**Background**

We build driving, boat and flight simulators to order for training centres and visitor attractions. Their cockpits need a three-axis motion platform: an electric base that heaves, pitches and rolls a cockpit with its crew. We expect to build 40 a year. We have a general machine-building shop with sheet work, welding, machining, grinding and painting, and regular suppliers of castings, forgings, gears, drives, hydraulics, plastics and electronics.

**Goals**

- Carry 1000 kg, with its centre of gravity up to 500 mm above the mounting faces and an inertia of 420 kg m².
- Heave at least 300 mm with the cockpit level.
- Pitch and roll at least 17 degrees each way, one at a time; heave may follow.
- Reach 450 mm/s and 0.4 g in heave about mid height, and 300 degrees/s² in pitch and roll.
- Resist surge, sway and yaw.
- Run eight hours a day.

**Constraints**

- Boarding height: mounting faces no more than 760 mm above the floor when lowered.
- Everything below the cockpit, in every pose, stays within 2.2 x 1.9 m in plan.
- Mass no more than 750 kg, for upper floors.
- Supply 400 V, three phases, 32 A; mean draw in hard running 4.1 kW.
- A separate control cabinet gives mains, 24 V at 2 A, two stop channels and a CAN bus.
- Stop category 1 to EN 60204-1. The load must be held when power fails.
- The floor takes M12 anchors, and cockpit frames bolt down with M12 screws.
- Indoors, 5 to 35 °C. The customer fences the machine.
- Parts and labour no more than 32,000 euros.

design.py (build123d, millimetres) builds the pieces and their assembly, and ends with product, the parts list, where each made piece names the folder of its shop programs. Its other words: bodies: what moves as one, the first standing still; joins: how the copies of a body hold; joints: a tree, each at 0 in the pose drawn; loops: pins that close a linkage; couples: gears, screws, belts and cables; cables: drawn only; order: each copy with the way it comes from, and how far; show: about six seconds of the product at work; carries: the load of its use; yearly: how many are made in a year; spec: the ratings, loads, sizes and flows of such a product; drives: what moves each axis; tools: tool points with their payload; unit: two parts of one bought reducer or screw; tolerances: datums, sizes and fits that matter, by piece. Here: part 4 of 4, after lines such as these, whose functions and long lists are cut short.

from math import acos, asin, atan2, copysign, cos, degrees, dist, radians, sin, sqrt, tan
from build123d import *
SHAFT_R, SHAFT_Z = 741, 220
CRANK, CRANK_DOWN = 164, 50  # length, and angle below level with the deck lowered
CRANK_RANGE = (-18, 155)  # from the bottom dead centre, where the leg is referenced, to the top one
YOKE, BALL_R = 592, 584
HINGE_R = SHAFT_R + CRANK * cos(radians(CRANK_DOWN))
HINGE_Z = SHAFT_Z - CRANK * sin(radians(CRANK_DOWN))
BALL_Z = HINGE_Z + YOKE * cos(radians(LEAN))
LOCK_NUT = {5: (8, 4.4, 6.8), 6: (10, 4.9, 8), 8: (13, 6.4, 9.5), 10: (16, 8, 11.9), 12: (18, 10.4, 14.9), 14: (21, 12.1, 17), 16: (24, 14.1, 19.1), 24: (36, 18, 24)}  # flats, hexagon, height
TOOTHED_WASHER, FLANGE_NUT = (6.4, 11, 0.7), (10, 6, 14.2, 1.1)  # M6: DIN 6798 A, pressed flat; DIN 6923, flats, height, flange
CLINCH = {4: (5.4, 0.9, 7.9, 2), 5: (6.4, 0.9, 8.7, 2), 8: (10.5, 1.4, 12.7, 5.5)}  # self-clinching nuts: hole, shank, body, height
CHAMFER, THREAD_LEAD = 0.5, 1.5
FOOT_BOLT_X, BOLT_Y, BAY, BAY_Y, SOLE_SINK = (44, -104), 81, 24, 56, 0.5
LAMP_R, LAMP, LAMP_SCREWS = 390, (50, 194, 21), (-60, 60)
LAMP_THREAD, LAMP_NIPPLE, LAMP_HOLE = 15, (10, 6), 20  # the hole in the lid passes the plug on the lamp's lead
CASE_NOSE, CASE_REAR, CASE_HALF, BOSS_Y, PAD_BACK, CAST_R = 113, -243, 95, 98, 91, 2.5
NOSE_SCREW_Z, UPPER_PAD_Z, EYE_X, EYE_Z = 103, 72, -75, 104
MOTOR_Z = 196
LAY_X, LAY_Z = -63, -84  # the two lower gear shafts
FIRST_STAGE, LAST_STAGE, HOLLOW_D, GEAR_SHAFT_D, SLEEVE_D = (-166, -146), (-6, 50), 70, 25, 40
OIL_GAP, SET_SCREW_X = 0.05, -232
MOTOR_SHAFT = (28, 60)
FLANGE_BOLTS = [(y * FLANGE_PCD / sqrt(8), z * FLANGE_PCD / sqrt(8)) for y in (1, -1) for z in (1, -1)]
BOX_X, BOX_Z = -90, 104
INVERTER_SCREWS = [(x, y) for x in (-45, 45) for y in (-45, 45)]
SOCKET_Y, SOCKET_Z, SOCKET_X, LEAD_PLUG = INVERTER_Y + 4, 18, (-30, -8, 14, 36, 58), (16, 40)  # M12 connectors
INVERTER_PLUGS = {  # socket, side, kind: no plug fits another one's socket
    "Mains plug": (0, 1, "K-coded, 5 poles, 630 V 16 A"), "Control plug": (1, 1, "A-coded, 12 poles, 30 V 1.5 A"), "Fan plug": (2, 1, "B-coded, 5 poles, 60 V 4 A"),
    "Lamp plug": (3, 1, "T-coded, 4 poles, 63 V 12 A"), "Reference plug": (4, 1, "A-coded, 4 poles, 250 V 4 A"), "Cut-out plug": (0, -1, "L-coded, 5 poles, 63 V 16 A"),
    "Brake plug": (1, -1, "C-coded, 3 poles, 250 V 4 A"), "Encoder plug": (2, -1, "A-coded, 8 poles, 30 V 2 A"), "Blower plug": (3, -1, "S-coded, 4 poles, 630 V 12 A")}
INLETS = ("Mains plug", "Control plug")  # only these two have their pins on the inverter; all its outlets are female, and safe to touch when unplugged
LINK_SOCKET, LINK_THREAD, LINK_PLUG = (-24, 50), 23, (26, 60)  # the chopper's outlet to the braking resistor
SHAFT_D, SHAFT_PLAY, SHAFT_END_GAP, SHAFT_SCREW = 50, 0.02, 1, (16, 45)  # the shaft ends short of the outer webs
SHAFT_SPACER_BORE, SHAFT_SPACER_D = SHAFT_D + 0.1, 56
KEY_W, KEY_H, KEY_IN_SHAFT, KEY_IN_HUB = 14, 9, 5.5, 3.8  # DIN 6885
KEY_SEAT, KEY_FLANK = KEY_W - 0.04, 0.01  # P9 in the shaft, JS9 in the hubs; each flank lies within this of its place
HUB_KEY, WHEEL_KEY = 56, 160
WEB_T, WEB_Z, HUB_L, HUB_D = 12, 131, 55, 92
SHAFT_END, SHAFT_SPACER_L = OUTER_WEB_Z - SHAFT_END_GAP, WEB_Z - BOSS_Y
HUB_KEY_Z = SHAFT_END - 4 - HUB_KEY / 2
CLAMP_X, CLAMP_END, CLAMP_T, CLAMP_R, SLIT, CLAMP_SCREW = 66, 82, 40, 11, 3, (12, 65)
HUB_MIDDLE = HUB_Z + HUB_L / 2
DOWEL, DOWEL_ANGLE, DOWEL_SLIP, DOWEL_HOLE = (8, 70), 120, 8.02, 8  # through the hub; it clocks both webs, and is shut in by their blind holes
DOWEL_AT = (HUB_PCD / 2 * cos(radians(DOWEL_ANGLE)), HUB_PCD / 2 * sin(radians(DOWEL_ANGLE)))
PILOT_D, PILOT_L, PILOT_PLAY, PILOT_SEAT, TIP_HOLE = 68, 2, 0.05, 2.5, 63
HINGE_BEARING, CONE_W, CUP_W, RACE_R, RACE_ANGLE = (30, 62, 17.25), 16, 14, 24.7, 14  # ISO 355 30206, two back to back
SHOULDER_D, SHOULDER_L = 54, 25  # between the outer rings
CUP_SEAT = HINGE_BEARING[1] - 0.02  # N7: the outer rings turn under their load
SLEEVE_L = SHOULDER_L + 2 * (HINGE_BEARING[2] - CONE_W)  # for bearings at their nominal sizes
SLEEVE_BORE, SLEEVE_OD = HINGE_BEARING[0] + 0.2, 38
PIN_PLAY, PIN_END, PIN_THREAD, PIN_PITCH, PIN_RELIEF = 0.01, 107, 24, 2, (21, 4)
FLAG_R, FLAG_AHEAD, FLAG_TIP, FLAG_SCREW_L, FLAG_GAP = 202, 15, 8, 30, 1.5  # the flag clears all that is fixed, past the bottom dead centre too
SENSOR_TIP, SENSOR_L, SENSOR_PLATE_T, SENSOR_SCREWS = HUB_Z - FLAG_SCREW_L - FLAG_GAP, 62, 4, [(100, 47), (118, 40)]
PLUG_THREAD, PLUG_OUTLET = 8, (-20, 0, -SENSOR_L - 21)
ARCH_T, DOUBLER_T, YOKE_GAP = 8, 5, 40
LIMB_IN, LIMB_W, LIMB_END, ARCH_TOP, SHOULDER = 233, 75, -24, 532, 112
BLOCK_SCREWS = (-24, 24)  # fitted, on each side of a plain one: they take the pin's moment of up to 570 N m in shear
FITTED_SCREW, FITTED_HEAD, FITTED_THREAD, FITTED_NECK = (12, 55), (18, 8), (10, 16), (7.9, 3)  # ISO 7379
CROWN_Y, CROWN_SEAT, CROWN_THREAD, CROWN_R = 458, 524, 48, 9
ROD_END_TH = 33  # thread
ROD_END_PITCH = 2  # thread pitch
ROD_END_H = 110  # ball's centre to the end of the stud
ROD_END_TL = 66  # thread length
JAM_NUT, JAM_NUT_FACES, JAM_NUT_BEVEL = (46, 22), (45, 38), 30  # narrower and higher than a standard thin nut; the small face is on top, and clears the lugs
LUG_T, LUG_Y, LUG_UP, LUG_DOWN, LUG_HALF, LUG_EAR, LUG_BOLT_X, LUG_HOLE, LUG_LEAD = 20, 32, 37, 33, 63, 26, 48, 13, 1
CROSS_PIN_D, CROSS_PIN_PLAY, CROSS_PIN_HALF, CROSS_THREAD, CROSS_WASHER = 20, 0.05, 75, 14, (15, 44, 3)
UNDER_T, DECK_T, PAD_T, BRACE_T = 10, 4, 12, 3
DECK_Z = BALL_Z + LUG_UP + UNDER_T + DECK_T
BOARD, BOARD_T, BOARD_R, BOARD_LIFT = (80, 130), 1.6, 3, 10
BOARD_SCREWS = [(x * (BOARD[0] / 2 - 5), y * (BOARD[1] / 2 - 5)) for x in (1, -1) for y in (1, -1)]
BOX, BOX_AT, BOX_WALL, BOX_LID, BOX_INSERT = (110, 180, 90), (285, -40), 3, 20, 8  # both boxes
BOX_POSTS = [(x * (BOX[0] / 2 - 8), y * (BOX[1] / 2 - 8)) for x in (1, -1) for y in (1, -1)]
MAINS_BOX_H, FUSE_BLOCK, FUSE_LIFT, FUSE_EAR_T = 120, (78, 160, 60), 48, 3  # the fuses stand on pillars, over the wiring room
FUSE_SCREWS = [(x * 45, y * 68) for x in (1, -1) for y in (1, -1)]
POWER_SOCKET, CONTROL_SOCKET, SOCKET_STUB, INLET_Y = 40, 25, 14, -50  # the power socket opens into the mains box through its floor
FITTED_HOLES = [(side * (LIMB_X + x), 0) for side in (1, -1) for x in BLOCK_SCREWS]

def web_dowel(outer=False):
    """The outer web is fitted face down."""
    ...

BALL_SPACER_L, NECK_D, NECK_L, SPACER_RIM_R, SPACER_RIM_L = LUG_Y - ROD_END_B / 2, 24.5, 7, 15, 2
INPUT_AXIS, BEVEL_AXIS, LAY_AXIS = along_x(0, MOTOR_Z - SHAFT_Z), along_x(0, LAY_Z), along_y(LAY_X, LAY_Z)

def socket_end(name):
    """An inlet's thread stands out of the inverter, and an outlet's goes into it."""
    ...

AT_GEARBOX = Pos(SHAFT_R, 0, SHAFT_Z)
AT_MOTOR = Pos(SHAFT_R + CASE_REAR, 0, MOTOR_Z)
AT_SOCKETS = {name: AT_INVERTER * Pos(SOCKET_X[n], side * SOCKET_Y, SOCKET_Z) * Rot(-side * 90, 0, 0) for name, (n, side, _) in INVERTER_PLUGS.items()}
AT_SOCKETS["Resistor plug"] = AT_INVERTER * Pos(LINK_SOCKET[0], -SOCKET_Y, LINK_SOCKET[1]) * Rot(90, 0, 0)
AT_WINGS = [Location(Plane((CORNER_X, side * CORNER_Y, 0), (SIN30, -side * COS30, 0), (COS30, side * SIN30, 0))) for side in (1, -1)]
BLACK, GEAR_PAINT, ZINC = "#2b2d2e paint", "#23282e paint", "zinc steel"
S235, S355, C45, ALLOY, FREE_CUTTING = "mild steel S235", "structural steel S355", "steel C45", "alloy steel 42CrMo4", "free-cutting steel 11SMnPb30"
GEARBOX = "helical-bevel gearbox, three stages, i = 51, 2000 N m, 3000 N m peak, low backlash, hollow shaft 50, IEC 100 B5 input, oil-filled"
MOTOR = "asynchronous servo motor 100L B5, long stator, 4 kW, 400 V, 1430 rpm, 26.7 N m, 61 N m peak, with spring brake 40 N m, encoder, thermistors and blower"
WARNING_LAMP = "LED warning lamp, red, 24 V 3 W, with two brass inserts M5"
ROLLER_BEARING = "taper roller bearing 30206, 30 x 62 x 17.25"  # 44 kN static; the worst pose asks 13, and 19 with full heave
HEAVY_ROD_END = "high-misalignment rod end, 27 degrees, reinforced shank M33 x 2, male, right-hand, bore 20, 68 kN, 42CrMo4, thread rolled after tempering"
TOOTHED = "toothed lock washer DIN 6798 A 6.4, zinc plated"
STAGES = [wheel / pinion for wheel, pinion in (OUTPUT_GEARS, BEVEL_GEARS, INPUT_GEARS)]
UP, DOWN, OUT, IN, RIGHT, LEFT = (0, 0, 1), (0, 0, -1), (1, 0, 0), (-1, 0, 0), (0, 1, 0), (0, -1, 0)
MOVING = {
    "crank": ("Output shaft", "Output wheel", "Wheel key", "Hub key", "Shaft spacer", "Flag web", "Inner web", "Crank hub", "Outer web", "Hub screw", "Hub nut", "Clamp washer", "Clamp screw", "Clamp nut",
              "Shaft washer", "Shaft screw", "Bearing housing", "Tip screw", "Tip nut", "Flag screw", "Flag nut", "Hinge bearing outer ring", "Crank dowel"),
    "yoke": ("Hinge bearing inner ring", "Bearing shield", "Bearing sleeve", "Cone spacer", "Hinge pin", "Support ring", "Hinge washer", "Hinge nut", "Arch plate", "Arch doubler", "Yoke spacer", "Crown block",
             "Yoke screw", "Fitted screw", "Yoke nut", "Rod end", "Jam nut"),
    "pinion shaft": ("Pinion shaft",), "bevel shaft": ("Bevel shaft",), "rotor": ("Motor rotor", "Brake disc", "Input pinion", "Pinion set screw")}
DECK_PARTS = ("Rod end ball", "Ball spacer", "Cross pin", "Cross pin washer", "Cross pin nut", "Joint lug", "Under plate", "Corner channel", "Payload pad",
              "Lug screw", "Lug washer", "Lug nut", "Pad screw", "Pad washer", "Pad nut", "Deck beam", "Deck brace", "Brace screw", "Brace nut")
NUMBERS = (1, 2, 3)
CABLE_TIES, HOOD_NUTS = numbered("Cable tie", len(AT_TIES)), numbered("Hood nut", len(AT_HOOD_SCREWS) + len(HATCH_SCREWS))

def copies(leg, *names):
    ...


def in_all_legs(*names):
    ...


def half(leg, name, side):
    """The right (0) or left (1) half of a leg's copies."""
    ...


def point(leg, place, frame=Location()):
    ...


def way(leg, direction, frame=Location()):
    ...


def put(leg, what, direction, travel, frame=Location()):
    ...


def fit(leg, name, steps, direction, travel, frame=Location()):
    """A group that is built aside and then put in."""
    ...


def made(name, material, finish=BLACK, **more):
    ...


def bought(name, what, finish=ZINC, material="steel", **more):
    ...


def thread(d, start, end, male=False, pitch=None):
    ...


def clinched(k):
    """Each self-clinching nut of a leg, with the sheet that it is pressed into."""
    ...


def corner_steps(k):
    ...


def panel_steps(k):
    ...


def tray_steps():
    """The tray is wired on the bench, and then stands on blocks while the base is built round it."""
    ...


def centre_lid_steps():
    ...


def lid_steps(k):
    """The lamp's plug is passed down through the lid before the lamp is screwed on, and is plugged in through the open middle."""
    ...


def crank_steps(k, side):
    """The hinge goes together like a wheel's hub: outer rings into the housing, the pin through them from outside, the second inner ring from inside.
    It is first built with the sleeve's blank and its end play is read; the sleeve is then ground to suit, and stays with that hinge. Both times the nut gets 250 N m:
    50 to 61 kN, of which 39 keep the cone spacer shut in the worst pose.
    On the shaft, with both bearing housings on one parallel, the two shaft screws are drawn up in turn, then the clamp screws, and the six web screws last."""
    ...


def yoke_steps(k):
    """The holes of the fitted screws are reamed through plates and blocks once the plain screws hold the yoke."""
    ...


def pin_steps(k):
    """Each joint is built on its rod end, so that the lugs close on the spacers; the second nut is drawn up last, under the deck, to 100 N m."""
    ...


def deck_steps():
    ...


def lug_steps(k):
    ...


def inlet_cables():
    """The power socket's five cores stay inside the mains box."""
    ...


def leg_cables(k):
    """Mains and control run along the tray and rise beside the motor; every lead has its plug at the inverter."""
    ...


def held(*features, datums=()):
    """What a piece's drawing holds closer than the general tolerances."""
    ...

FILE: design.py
def fit_at(at, size, **more):
    return {"at": [round(v, 3) for v in at], "size": size, **more}


def flanks(x, width, *places):
    """Both flanks of keyways that lie about the plane y = 0."""
    return [{"at": [x, side * width / 2, z], "place": KEY_FLANK} for z in places for side in (1, -1)]


def inner_web_fits():
    return held(fit_at((0, SHAFT_D / 2, WEB_T - 1), "H8"), fit_at((CRANK, PILOT_D / 2, WEB_T - 1), "H8", position=0.05),
                fit_at((*web_dowel(), WEB_T - DOWEL_HOLE / 2), "H7", position=0.04), datums=[(CRANK / 2, 0, WEB_T), (0, SHAFT_D / 2, WEB_T - 1)])


def pose(first, second, third, seconds):
    return {"move": {f"crank {k}": angle for k, angle in zip(NUMBERS, (first, second, third))}, "seconds": seconds}


product = {
    # It is partly completed machinery: the integrator anchors each foot with four M12 and fences the cranks and yokes. Neither is drawn
    "name": "Three-axis motion platform",
    "yearly": 40,
    "pieces": {
        **made("Sole plate", S235), **made("Middle plate", S235), **made("Foot plate", S235), **made("Seat plate", S235),
        **made("Right cheek", S235), **made("Left cheek", S235), **made("Sensor plate", S355),
        **made("Right rear cheek", S235), **made("Left rear cheek", S235), **made("Gearbox hood", S235), **made("Hood hatch", S235),
        **made("Side panel", S235), **made("Backing plate", S235), **made("Corner lid", S235), **made("Centre lid", S235), **made("Lid backing plate", S235), **made("Tag plate", S235),
        **made("Floor tray", S235), **made("Fan bracket", S235), **made("Junction board", "FR4", "green"),
        **made("Output shaft", ALLOY, "blackened steel"), **made("Shaft spacer", ALLOY, "blackened steel"), **made("Crank hub", ALLOY), **made("Bearing housing", C45),
        **made("Flag web", S355), **made("Inner web", S355), **made("Outer web", S355),
        **made("Hinge pin", ALLOY, "blackened steel"), **made("Cone spacer", ALLOY, "blackened steel"), **made("Bearing sleeve", FREE_CUTTING, "steel"),
        **made("Arch plate", S355), **made("Arch doubler", S355), **made("Yoke spacer", FREE_CUTTING),
        **made("Crown block", C45, ZINC, threads=[thread(ROD_END_TH, *[(0, CROWN_SEAT - CROWN_Y - y, YOKE_GAP / 2) for y in (0, CROWN_THREAD)], pitch=ROD_END_PITCH)]),
        **made("Jam nut", C45, ZINC, threads=[thread(ROD_END_TH, (0, 0, 0), (0, 0, JAM_NUT[1]), pitch=ROD_END_PITCH)]),
        **made("Ball spacer", ALLOY, "yellow zinc steel"), **made("Cross pin", ALLOY, ZINC), **made("Joint lug", S355),
        **made("Under plate", S235), **made("Corner channel", S235), **made("Payload pad", S235), **made("Deck beam", S235), **made("Deck brace", S235),

        **bought("Gearbox case", GEARBOX, GEAR_PAINT, "cast iron", grams=36000, threads=[
            *[thread(16, (CASE_NOSE, y, NOSE_SCREW_Z - SHAFT_Z), (CASE_NOSE - 26, y, NOSE_SCREW_Z - SHAFT_Z)) for y in (BOLT_Y, -BOLT_Y)],
            thread(10, (EYE_X, 0, EYE_Z), (EYE_X, 0, EYE_Z - 20)),
            *[thread(12, (CASE_REAR, y, z + MOTOR_Z - SHAFT_Z), (CASE_REAR + 19, y, z + MOTOR_Z - SHAFT_Z)) for y, z in FLANGE_BOLTS]]),
        **bought("Output bearing", GEARBOX, "steel", grams=600), **bought("Output lip seal", GEARBOX, "black rubber", "rubber NBR", grams=45),
        **bought("Gear bearing", GEARBOX, "steel", grams=150), **bought("Input bearing", GEARBOX, "steel", grams=190),
        **bought("Output wheel", GEARBOX, "blackened steel", grams=8200), **bought("Pinion shaft", GEARBOX, "steel", grams=2000),
        **bought("Bevel shaft", GEARBOX, "steel", grams=1400),
        **bought("Input pinion", GEARBOX, "steel", grams=450, threads=[thread(6, (0, SLEEVE_D / 2, SET_SCREW_X), (0, MOTOR_SHAFT[0] / 2, SET_SCREW_X))]),
        **bought("Eye bolt", "eye bolt DIN580 M10, 230 kg, steel C15E, zinc-plated", grams=93, threads=[thread(10, (0, 0, -17), (0, 0, 0), True)]),

        **bought("Motor housing", MOTOR, "black paint", "aluminium", grams=7700, threads=[thread(6, (BOX_X + x, y, BOX_Z), (BOX_X + x, y, BOX_Z - 18)) for x, y in INVERTER_SCREWS]),
        **bought("Motor stator", MOTOR, "copper", grams=13200), **bought("Motor rotor", MOTOR, "steel", grams=9600), **bought("Motor bearing", MOTOR, "steel", grams=200),
        **bought("Motor brake", MOTOR, grams=4300), **bought("Brake disc", MOTOR, "dark grey paint", grams=400), **bought("Motor encoder", MOTOR, "aluminium", "aluminium", grams=250),
        **bought("Motor blower", MOTOR, "black plastic", "PA6", grams=700), **bought("Motor cowl", MOTOR, "black paint", grams=1450), **bought("Cowl grommet", MOTOR, "black rubber", "rubber EPDM", grams=1),
        **bought("Inverter", "motor-mounted servo inverter 400 V 4 kW, 9.5 A, 19 A peak, with safe stop 1, safe torque off, CAN, brake output, two M12 inlets, seven female M12 outlets, "
                 "and a braking chopper with a female M23 outlet for 1000 V DC", "#77797a paint", "aluminium", grams=4900, threads=[
                     *[thread(12, *[(SOCKET_X[n], side * y, SOCKET_Z) for y in (SOCKET_Y, socket_end(name))], name in INLETS, 1) for name, (n, side, _) in INVERTER_PLUGS.items()],
                     thread(LINK_THREAD, *[(LINK_SOCKET[0], y - SOCKET_Y, LINK_SOCKET[1]) for y in (0, PLUG_THREAD)], pitch=1)]),
        # The plugs' bodies are polyurethane, and only their nuts are brass
        **{name: bought(name, f"M12 cable plug, straight, {'female' if name in INLETS else 'male'}, {kind}", "black plastic", "brass", grams=16,
                        threads=[thread(12, (0, 0, 0), (0, 0, socket_end(name) - SOCKET_Y), name not in INLETS, 1)])[name] for name, (_, _, kind) in INVERTER_PLUGS.items()},
        **bought("Resistor plug", "M23 power plug, straight, male, keyed, 2 poles and PE, 1000 V DC 20 A", "black plastic", "brass", grams=85,
                 threads=[thread(LINK_THREAD, (0, 0, 0), (0, 0, -PLUG_THREAD), True, 1)]),
        **bought("Braking resistor", "braking resistor 100 ohm 600 W, 1000 V DC, housed, with fan and thermal cut-out on a 24 V lead of their own", "black paint", "aluminium", grams=1400),
        **bought("Fan", "fan 80 x 25, 24 V 2.4 W, with finger guard", "black plastic", "PBT", grams=110),
        **bought("Lamp base", WARNING_LAMP, "chrome", "ABS", grams=110, threads=[thread(5, (0, y, 0), (0, y, LAMP_THREAD)) for y in LAMP_SCREWS]),
        **bought("Lamp lens", WARNING_LAMP, "#b5161b plastic", "PC", grams=30),
        **bought("Reference sensor", "inductive proximity sensor M12 x 1, 24 V PNP, range 4", "nickel", "brass", grams=25, threads=[thread(12, (0, 0, 0), (0, 0, -SENSOR_L - PLUG_THREAD), True, 1)]),
        **bought("Sensor nut", "sensor nut M12 x 1, 17 across flats", "nickel", "brass", grams=4, threads=[thread(12, (0, 0, 0), (0, 0, 4), pitch=1)]),
        **bought("Sensor plug", "M12 sensor plug, angled, A-coded, 3 poles", "black plastic", "brass", grams=14,
                 threads=[thread(12, (0, 0, -SENSOR_L), (0, 0, -SENSOR_L - PLUG_THREAD), pitch=1)]),
        **bought("Mains box", "enclosure base IP65, 180 x 110 x 100, with brass inserts, four glands and a sealed entry M40 in its floor", "dark grey plastic", "PC V0", grams=380, threads=[
            thread(4, (x, y, top), (x, y, top - BOX_INSERT)) for places, top in ((FUSE_SCREWS, FUSE_LIFT), (BOX_POSTS, MAINS_BOX_H - BOX_LID)) for x, y in places]),
        **bought("Fuse block", "fuse distribution block 400 V 32 A, touch-proof, three fuses 10 x 38 gG 16 A for each of three outlets, with N and PE terminals", "grey plastic", "PA6 V0", grams=620),
        **bought("Mains box lid", "enclosure lid IP65, 180 x 110, with seal", "dark grey plastic", "PC V0", grams=110),
        **bought("Junction box", "enclosure base IP65, 180 x 110, with brass inserts, vent plug and four glands M16", "dark grey plastic", "PC", grams=270, threads=[
            *[thread(3, (x, y, BOARD_LIFT), (x, y, BOX_WALL)) for x, y in BOARD_SCREWS], *[thread(4, *[(x, y, BOX[2] - BOX_LID - z) for z in (0, BOX_INSERT)]) for x, y in BOX_POSTS]]),
        **bought("Junction box lid", "enclosure lid IP65, 180 x 110, with seal", "dark grey plastic", "PC", grams=110),
        **bought("Power socket", "power connector M40, angled panel socket, 3 phases, N and PE, 630 V 40 A, keyed", "nickel", "zinc", grams=260,
                 threads=[thread(POWER_SOCKET, (0, 0, 0), (0, 0, SOCKET_STUB), True, 1.5)]),
        **bought("Power socket nut", "panel nut M40 x 1.5", "nickel", "brass", grams=24, threads=[thread(POWER_SOCKET, (0, 0, 0), (0, 0, 5), pitch=1.5)]),
        **bought("Control socket", "signal connector M23, angled panel socket, 12 poles, 8 A, keyed, with its lead potted in", "nickel", "zinc", grams=90,
                 threads=[thread(CONTROL_SOCKET, (0, 0, 0), (0, 0, SOCKET_STUB), True, 1.5)]),
        **bought("Control socket nut", "panel nut M25 x 1.5", "nickel", "brass", grams=9, threads=[thread(CONTROL_SOCKET, (0, 0, 0), (0, 0, 3.5), pitch=1.5)]),
        **bought("Earth terminal", "bare tubular cable lug for an M6 screw and 4 mm2", "tin", "copper", grams=2),
        **bought("Earth washer", TOOTHED, grams=0.4), **bought("Bonding washer", TOOTHED, grams=0.4),

        **bought("Earth nut", "serrated flange nut M6, class 8, zinc plated, DIN 6923", grams=3.8, threads=[thread(6, (0, 0, 0), (0, 0, FLANGE_NUT[1]))]),

        **bought("Wheel key", f"parallel key DIN6885 A {KEY_W} x {KEY_H} x {WHEEL_KEY}, steel C45", "steel"),
        **bought("Hub key", f"parallel key DIN6885 A {KEY_W} x {KEY_H} x {HUB_KEY}, steel C45", "steel"),
        **bought("Shaft washer", "hardened washer EN 14399-6 M16, 17 x 30 x 4, 300 HV"),
        **bought("Crank dowel", "hardened dowel pin 8 m6 x 70, steel, ISO 8734", "ground steel", "hardened steel, 60 HRC", grams=27.6),
        **bought("Hinge bearing outer ring", ROLLER_BEARING, "ground steel", "bearing steel 100Cr6", grams=76),
        **bought("Hinge bearing inner ring", ROLLER_BEARING, "ground steel", "bearing steel 100Cr6", grams=154),
        **bought("Bearing shield", "steel grease shield for a bearing 30206, clamped on the inner ring, type AV", grams=6), **bought("Support ring", "support ring DIN 988 S 30 x 42 x 2.5", "steel", grams=13),
        **bought("Fitted screw", "shoulder screw 12 x 55, M10, ISO 7379, 12.9, zinc-flake coated", material="alloy steel 12.9", grams=71, threads=[
            thread(FITTED_THREAD[0], *[(0, 0, -FITTED_SCREW[1] - z) for z in (FITTED_NECK[1], FITTED_THREAD[1])], True)]),
        **bought("Rod end", HEAVY_ROD_END, grams=760, threads=[thread(ROD_END_TH, (0, 0, ROD_END_TL - ROD_END_H), (0, 0, -ROD_END_H), True, ROD_END_PITCH)]),
        **bought("Rod end ball", HEAVY_ROD_END, "steel", grams=220),
        **bought("Cross pin washer", "hardened large washer ISO7093 M14, 15 x 44 x 3, 300 HV"),  # it carries its nut over the lug's bore
        **bought("Panel rivet", "steel blind rivet 4.8 x 12, dome, grip 6 to 8", set=True), **bought("Tag rivet", "steel blind rivet 3.2 x 10, dome, grip 5 to 6.5", set=True),
        **bought("Lid rivet", "steel blind rivet 4.8 x 10, dome, grip 4 to 6", set=True),
        **bought("Hinge washer", "ISO7089 M24", "blackened steel"),
        **bought("Hinge nut", "nylon-insert lock nut DIN 985 M24 x 2, 36 across flats, 24 high", "blackened steel",
                 threads=[thread(PIN_THREAD, (0, 0, 0), (0, 0, LOCK_NUT[PIN_THREAD][1]), pitch=PIN_PITCH)]),
        **{name: nut for name in ("Panel nut", "Flap nut", "Lid nut", "Tray nut") for nut in bought(
            name, "self-clinching nut M8, hardened steel, for a hole of 10.5", grams=4, threads=[thread(8, (0, 0, -CLINCH[8][1]), (0, 0, CLINCH[8][3]))]).values()},
        **bought("Cable tie", "cable tie 4.8 x 200, nylon, 220 N", "black plastic", "PA6", grams=1, flexible=True),
        **{name: bought(name, f"nylon-insert lock nut ISO 7040 M{d}, full height, class 10", threads=[thread(d, (0, 0, 0), (0, 0, LOCK_NUT[d][2]))])[name] for name, d in {
            "Foot nut": 12, "Hood bolt nut": 16, "Sensor plate nut": 5, "Hub nut": 8, "Clamp nut": CLAMP_SCREW[0], "Tip nut": 6, "Flag nut": 6, "Yoke nut": 10,
            "Cross pin nut": CROSS_THREAD, "Lug nut": 12, "Pad nut": 8, "Brace nut": 8}.items()},
        # Cap screws of cranks, yokes and deck are class 10.9, and the foot bolts 8.8. The faces that they clamp are left bare of powder,
        # as are the earth patches and the laps of tray, panels, cheeks and lids, which carry the earth on; each piece's coating step names its own.
        # Every screw in a tapped hole or a self-clinching nut is set with medium thread lock, but for the bonding screws and those of the lamps and the two boxes.
        **{name: {"bought": size, "finish": ZINC} for name, size in {
            "Sole screw": "ISO10642 M6x16", "Bonding screw": "ISO4762 M6x16", "Foot bolt": "ISO4017 M12x80", "Foot washer": "ISO7089 M12", "Nose screw with thread lock": "ISO4762 M16x25",
            "Sensor plate screw": "ISO4762 M5x20", "Motor screw": "ISO4762 M12x30", "Pinion set screw": "ISO4026 M6x6", "Inverter screw": "ISO4762 M6x90",
            "Panel washer": "ISO7089 M8", "Flap washer": "ISO7089 M8", "Panel screw": "ISO4762 M8x16", "Lid screw": "ISO4762 M8x16", "Flap screw": "ISO4762 M8x16", "Lamp screw": "ISO4762 M5x16", "Tray screw": "ISO4762 M8x16",
            "Resistor screw": "ISO4762 M4x8", "Bracket screw": "ISO4762 M4x8", "Box screw": "ISO4762 M4x8", "Box lid screw": "ISO4762 M4x25", "Fuse block screw": "ISO4762 M4x10", "Earth screw": "ISO4762 M6x16",
            "Fan screw": "ISO4762 M4x30", "Fan nut": "CLINCH M4", "Board screw": "ISO4762 M3x6",
            "Hood screw": "ISO7380 M5x10", "Hood nut": "CLINCH M5", "Hood bolt": "ISO4017 M16x45", "Hatch screw": "ISO4762 M5x8",
            "Hub screw": "ISO4762 M8x90", "Clamp screw": "ISO4762 M12x65", "Clamp washer": "ISO7089 M12", "Shaft screw": "ISO4762 M16x45", "Tip screw": "ISO4762 M6x90",
            "Flag screw": f"ISO4017 M6x{FLAG_SCREW_L}", "Yoke screw": "ISO4762 M10x80",
            "Lug screw": "ISO10642 M12x80", "Lug washer": "ISO7089 M12", "Pad screw": "ISO10642 M8x45", "Pad washer": "ISO7089 M8", "Brace screw": "ISO7380 M8x20"}.items()}},

    "bodies": {"base": ["Floor tray-1"], **{f"{body} {k}": copies(k, *names) for body, names in MOVING.items() for k in NUMBERS}, "deck": in_all_legs(*DECK_PARTS)},
    "joins": [*[[hub, f"Output shaft-{k}", "clamp"] for k in NUMBERS for hub in copies(k, "Crank hub")],
              *[[piece, seat, "press"] for k in NUMBERS for side in (0, 1) for name, seats in (("Crank dowel", "Crank hub"), ("Hinge bearing outer ring", "Bearing housing"))
                for piece in half(k, name, side) for seat in half(k, seats, side)],
              *[[nut, sheet, "press"] for k in NUMBERS for nut, sheet in clinched(k)], *[[tie, "Floor tray-1", "tie"] for tie in CABLE_TIES]],
    "joints": [
        *[joint for k in NUMBERS for joint in (
            {"name": f"crank {k}", "type": "hinge", "on": "base", "moves": f"crank {k}", "at": point(k, (SHAFT_R, 0, SHAFT_Z)), "axis": way(k, LEFT), "range": list(CRANK_RANGE)},
            {"name": f"yoke {k}", "type": "hinge", "on": f"crank {k}", "moves": f"yoke {k}", "at": point(k, (HINGE_R, 0, HINGE_Z)), "axis": way(k, LEFT)},
            {"name": f"pinion shaft {k}", "type": "hinge", "on": "base", "moves": f"pinion shaft {k}", "at": point(k, LAY_AXIS.origin, AT_GEARBOX), "axis": way(k, LEFT)},
            {"name": f"bevel shaft {k}", "type": "hinge", "on": "base", "moves": f"bevel shaft {k}", "at": point(k, (FIRST_STAGE[0], 0, LAY_Z), AT_GEARBOX), "axis": way(k, OUT)},
            {"name": f"rotor {k}", "type": "hinge", "on": "base", "moves": f"rotor {k}", "at": point(k, (0, 0, 0), AT_MOTOR), "axis": way(k, OUT)})],
        # Yokes and balls are free, and go where the three cranks take them: the yokes through 193 degrees, the balls 23 sideways.
        {"name": "ball", "type": "ball", "on": "yoke 1", "moves": "deck", "at": point(1, (BALL_R, 0, BALL_Z)), "axis": way(1, LEFT)}],
    "loops": [{"between": [f"yoke {k}", "deck"], "type": "ball", "at": point(k, (BALL_R, 0, BALL_Z)), "axis": way(k, LEFT)} for k in NUMBERS[1:]],
    "couples": [couple for k in NUMBERS for couple in (
        {"follows": f"pinion shaft {k}", "drive": f"crank {k}", "ratio": -STAGES[0], "between": copies(k, "Pinion shaft", "Output wheel"), "unit": True},
        {"follows": f"bevel shaft {k}", "drive": f"pinion shaft {k}", "ratio": -STAGES[1], "between": copies(k, "Bevel shaft", "Pinion shaft"), "unit": True},
        {"follows": f"rotor {k}", "drive": f"bevel shaft {k}", "ratio": -STAGES[2], "between": copies(k, "Input pinion", "Bevel shaft"), "unit": True})],
    # 26.7 N m x 51 x 0.94 gives the rated torque, 55 Hz the speed; the inverters hold the peak under what the gearbox bears.
    # The payload asks 710 N m level and 1280 in the worst tilt. With its 420 kg m2 and the rotor's 27 at the crank, 0.46 g of heave asks 1680,
    # 360 degrees/s2 of roll 2060 and 488 of pitch 2830, of which 2100 pass through the gears. The brake holds 2040, and puts no more on them.
    "drives": [{"joint": f"crank {k}", "by": copies(k, "Motor stator", "Motor rotor"), "rated": 1280, "peak": 2900, "speed": 186, "brake": True} for k in NUMBERS],
    # The payload rests on all three pads; this is the highest place allowed for its centre of gravity.
    "tools": [{"on": "Payload pad-1", "at": [0, 0, round(DECK_Z + PAD_T + 500, 1)], "payload_kg": 1000}],
    "carries": [{"on": in_all_legs("Payload pad"), "newtons": 9810}],
    # Supply rails, both from the control cabinet, which also holds the emergency stop relay and its contactors:
    # - 400 V three-phase, 32 A breaker: power socket, 5 x 4 mm2 inside the closed mains box, fuse block, and behind three 16 A fuses of its own 4 x 1.5 mm2 to each inverter.
    #   The earth runs on in each lead, and to its own bolt on a bare patch of the tray; a permanent earth goes to the bonding screws in the feet.
    # - 24 V, 2 A: control socket, coated junction board in its closed box with a 3 A fuse, 4 x 2 x 0.25 mm2 to each inverter, with both stop channels, CAN, and the lamp and fan lines.
    #   The stop channels carry test pulses, so that a short between them or to 24 V stops the machine.
    # Each inverter (9.5 A, 19 A peak) serves its motor's winding and thermistors through the terminal box, and by a lead each the brake (180 V, 0.25 A),
    # encoder (5 V), blower (400 V), reference sensor (24 V) and the resistor's cut-out and fan (24 V). It passes the board's outputs on to its lamp and fan.
    # The braking resistor has a screened 0.6/1 kV lead of its own, 3 x 1.5 mm2, and a plug for 1000 V DC and 20 A: the chopper puts 800 V and 8 A on it.
    # A stop opens both channels: the inverters ramp down at 0.46 g, and after 0.3 s cut the torque, the brakes close and the contactors open (stop category 1).
    # Only a power failure drops the brakes at speed. No cable crosses a joint.
    "cables": [*inlet_cables(), *[run for k in NUMBERS for run in leg_cables(k)]],
    "order": [
        {"group": "tray", "steps": tray_steps()}, {"put": ["@tray"]},
        *[step for k in NUMBERS for step in fit(k, f"corner {k}", corner_steps(k), OUT, 500)],
        *[put(k, name, UP, 15, frame) for k in NUMBERS for name, frame in AT_SOCKETS.items() if name != "Lamp plug"],
        *[step for k in NUMBERS for step in panel_steps(k)],
        *[put(k, half(k, name, side), UP, 20, AT_WINGS[side]) for k in NUMBERS for side in (0, 1) for name in ("Panel washer", "Panel screw")],
        put(1, in_all_legs("Tray screw"), UP, 340),
        *[step for k in NUMBERS for step in lid_steps(k)], *centre_lid_steps(), put(1, in_all_legs("Lid screw"), UP, 20),
        *[step for k in NUMBERS for side in (0, 1) for step in crank_steps(k, side)],
        *[step for k in NUMBERS for step in (*yoke_steps(k), *pin_steps(k))],
        *fit(1, "deck", deck_steps(), UP, 120),
        *[step for k in NUMBERS for step in lug_steps(k)]],
    "show": [{"light": True, "seconds": 0.2}, pose(71, 71, 71, 0.7), pose(138, 138, 138, 0.6), pose(38, 131, 38, 0.8), pose(99, 0, 99, 0.9),
             pose(138, 71, 0, 0.8), pose(0, 71, 138, 1), pose(71, 71, 71, 0.6), pose(0, 0, 0, 0.7)],
    "tolerances": {
        # The three keyways of a shaft are P9 and in one line, and a hub's is JS9 and symmetric to bore and dowel hole, all within 0.02.
        "Output shaft": held(fit_at(((SHAFT_D - SHAFT_PLAY) / 2, 0, 0), "js6", ra=0.8), *flanks(KEY_IN_SHAFT / 2 - SHAFT_D / 2, KEY_SEAT, -HUB_KEY_Z, 0, HUB_KEY_Z),
                             datums=[((SHAFT_D - SHAFT_PLAY) / 2, 0, 0)]),
        "Shaft spacer": held({"at": [SHAFT_SPACER_D / 2 - 1, 0, SHAFT_SPACER_L], "place": 0.05}, fit_at((SHAFT_SPACER_BORE / 2, 0, SHAFT_SPACER_L / 2), "H9"), datums=[(SHAFT_SPACER_D / 2 - 1, 0, 0)]),
        "Crank hub": held(fit_at((0, SHAFT_D / 2, HUB_L / 2), "H7", ra=1.6), fit_at((*DOWEL_AT, HUB_L / 2), "H7", position=0.04), *flanks(-SHAFT_D / 2 - KEY_IN_HUB / 2, KEY_W, HUB_L / 2),
                          datums=[(CLAMP_X, 10, 0), (0, SHAFT_D / 2, HUB_L / 2), (DOWEL_AT[0] + DOWEL[0] / 2, DOWEL_AT[1], HUB_L / 2)]),
        "Inner web": inner_web_fits(), "Flag web": inner_web_fits(),
        "Outer web": held(fit_at((CRANK, PILOT_D / 2, WEB_T - 1), "H8"), fit_at((*web_dowel(True), WEB_T - DOWEL_HOLE / 2), "H7", position=0.04),
                          datums=[(CRANK / 2, 0, WEB_T), (CRANK, PILOT_D / 2, WEB_T - 1)]),
        "Bearing housing": held(*[feature for side in (1, -1) for feature in (
            fit_at((CUP_SEAT / 2, 0, side * (SHOULDER_L + CUP_W) / 2), [-0.019, 0.011], position=0.03, ra=1.6),
            fit_at(((PILOT_D - PILOT_PLAY) / 2, 0, side * (HUB_L + PILOT_L - CHAMFER) / 2), "h8"), {"at": [SHOULDER_D / 2 + 1, 0, side * SHOULDER_L / 2], "place": 0.05})]),
        "Hinge pin": held(fit_at(((HINGE_BEARING[0] - PIN_PLAY) / 2, 0, HUB_MIDDLE - LIMB_IN), "h6", ra=0.8), *[fit_at((0, 0, LIMB_W / 2 + x), "H7", d=FITTED_SCREW[0]) for x in BLOCK_SCREWS]),
        # A sleeve has no fixed length: it is ground to within 0.01 of what was measured in its own hinge.
        "Bearing sleeve": held({"at": [SLEEVE_OD / 2 - 2, 0, SLEEVE_L], "place": 0.01, "note": "about the length measured in its own hinge, 27.4 to 28.3"}, datums=[(SLEEVE_OD / 2 - 2, 0, 0)]),
        "Arch plate": held(*[fit_at((x, y, ARCH_T / 2), "H7") for x, y in FITTED_HOLES]),
        "Ball spacer": held(fit_at((CROSS_PIN_D / 2, 0, NECK_L), "H7"), {"at": [13, 0, BALL_SPACER_L], "place": 0.05}, datums=[(11, 0, 0)]),
        "Cross pin": held(fit_at(((CROSS_PIN_D - CROSS_PIN_PLAY) / 2, 0, 0), "h6", ra=0.8)),
        "Joint lug": held(fit_at((CROSS_PIN_D / 2, 0, LUG_T / 2), "H7", position=0.1), datums=[(0, LUG_UP, LUG_T / 2)]),
        "together": [["Arch plate", "Hinge pin"]]},
    "spec": {"size": [None, None, 688], "grams": 595000, "volts": 400, "watts": 4100},
}
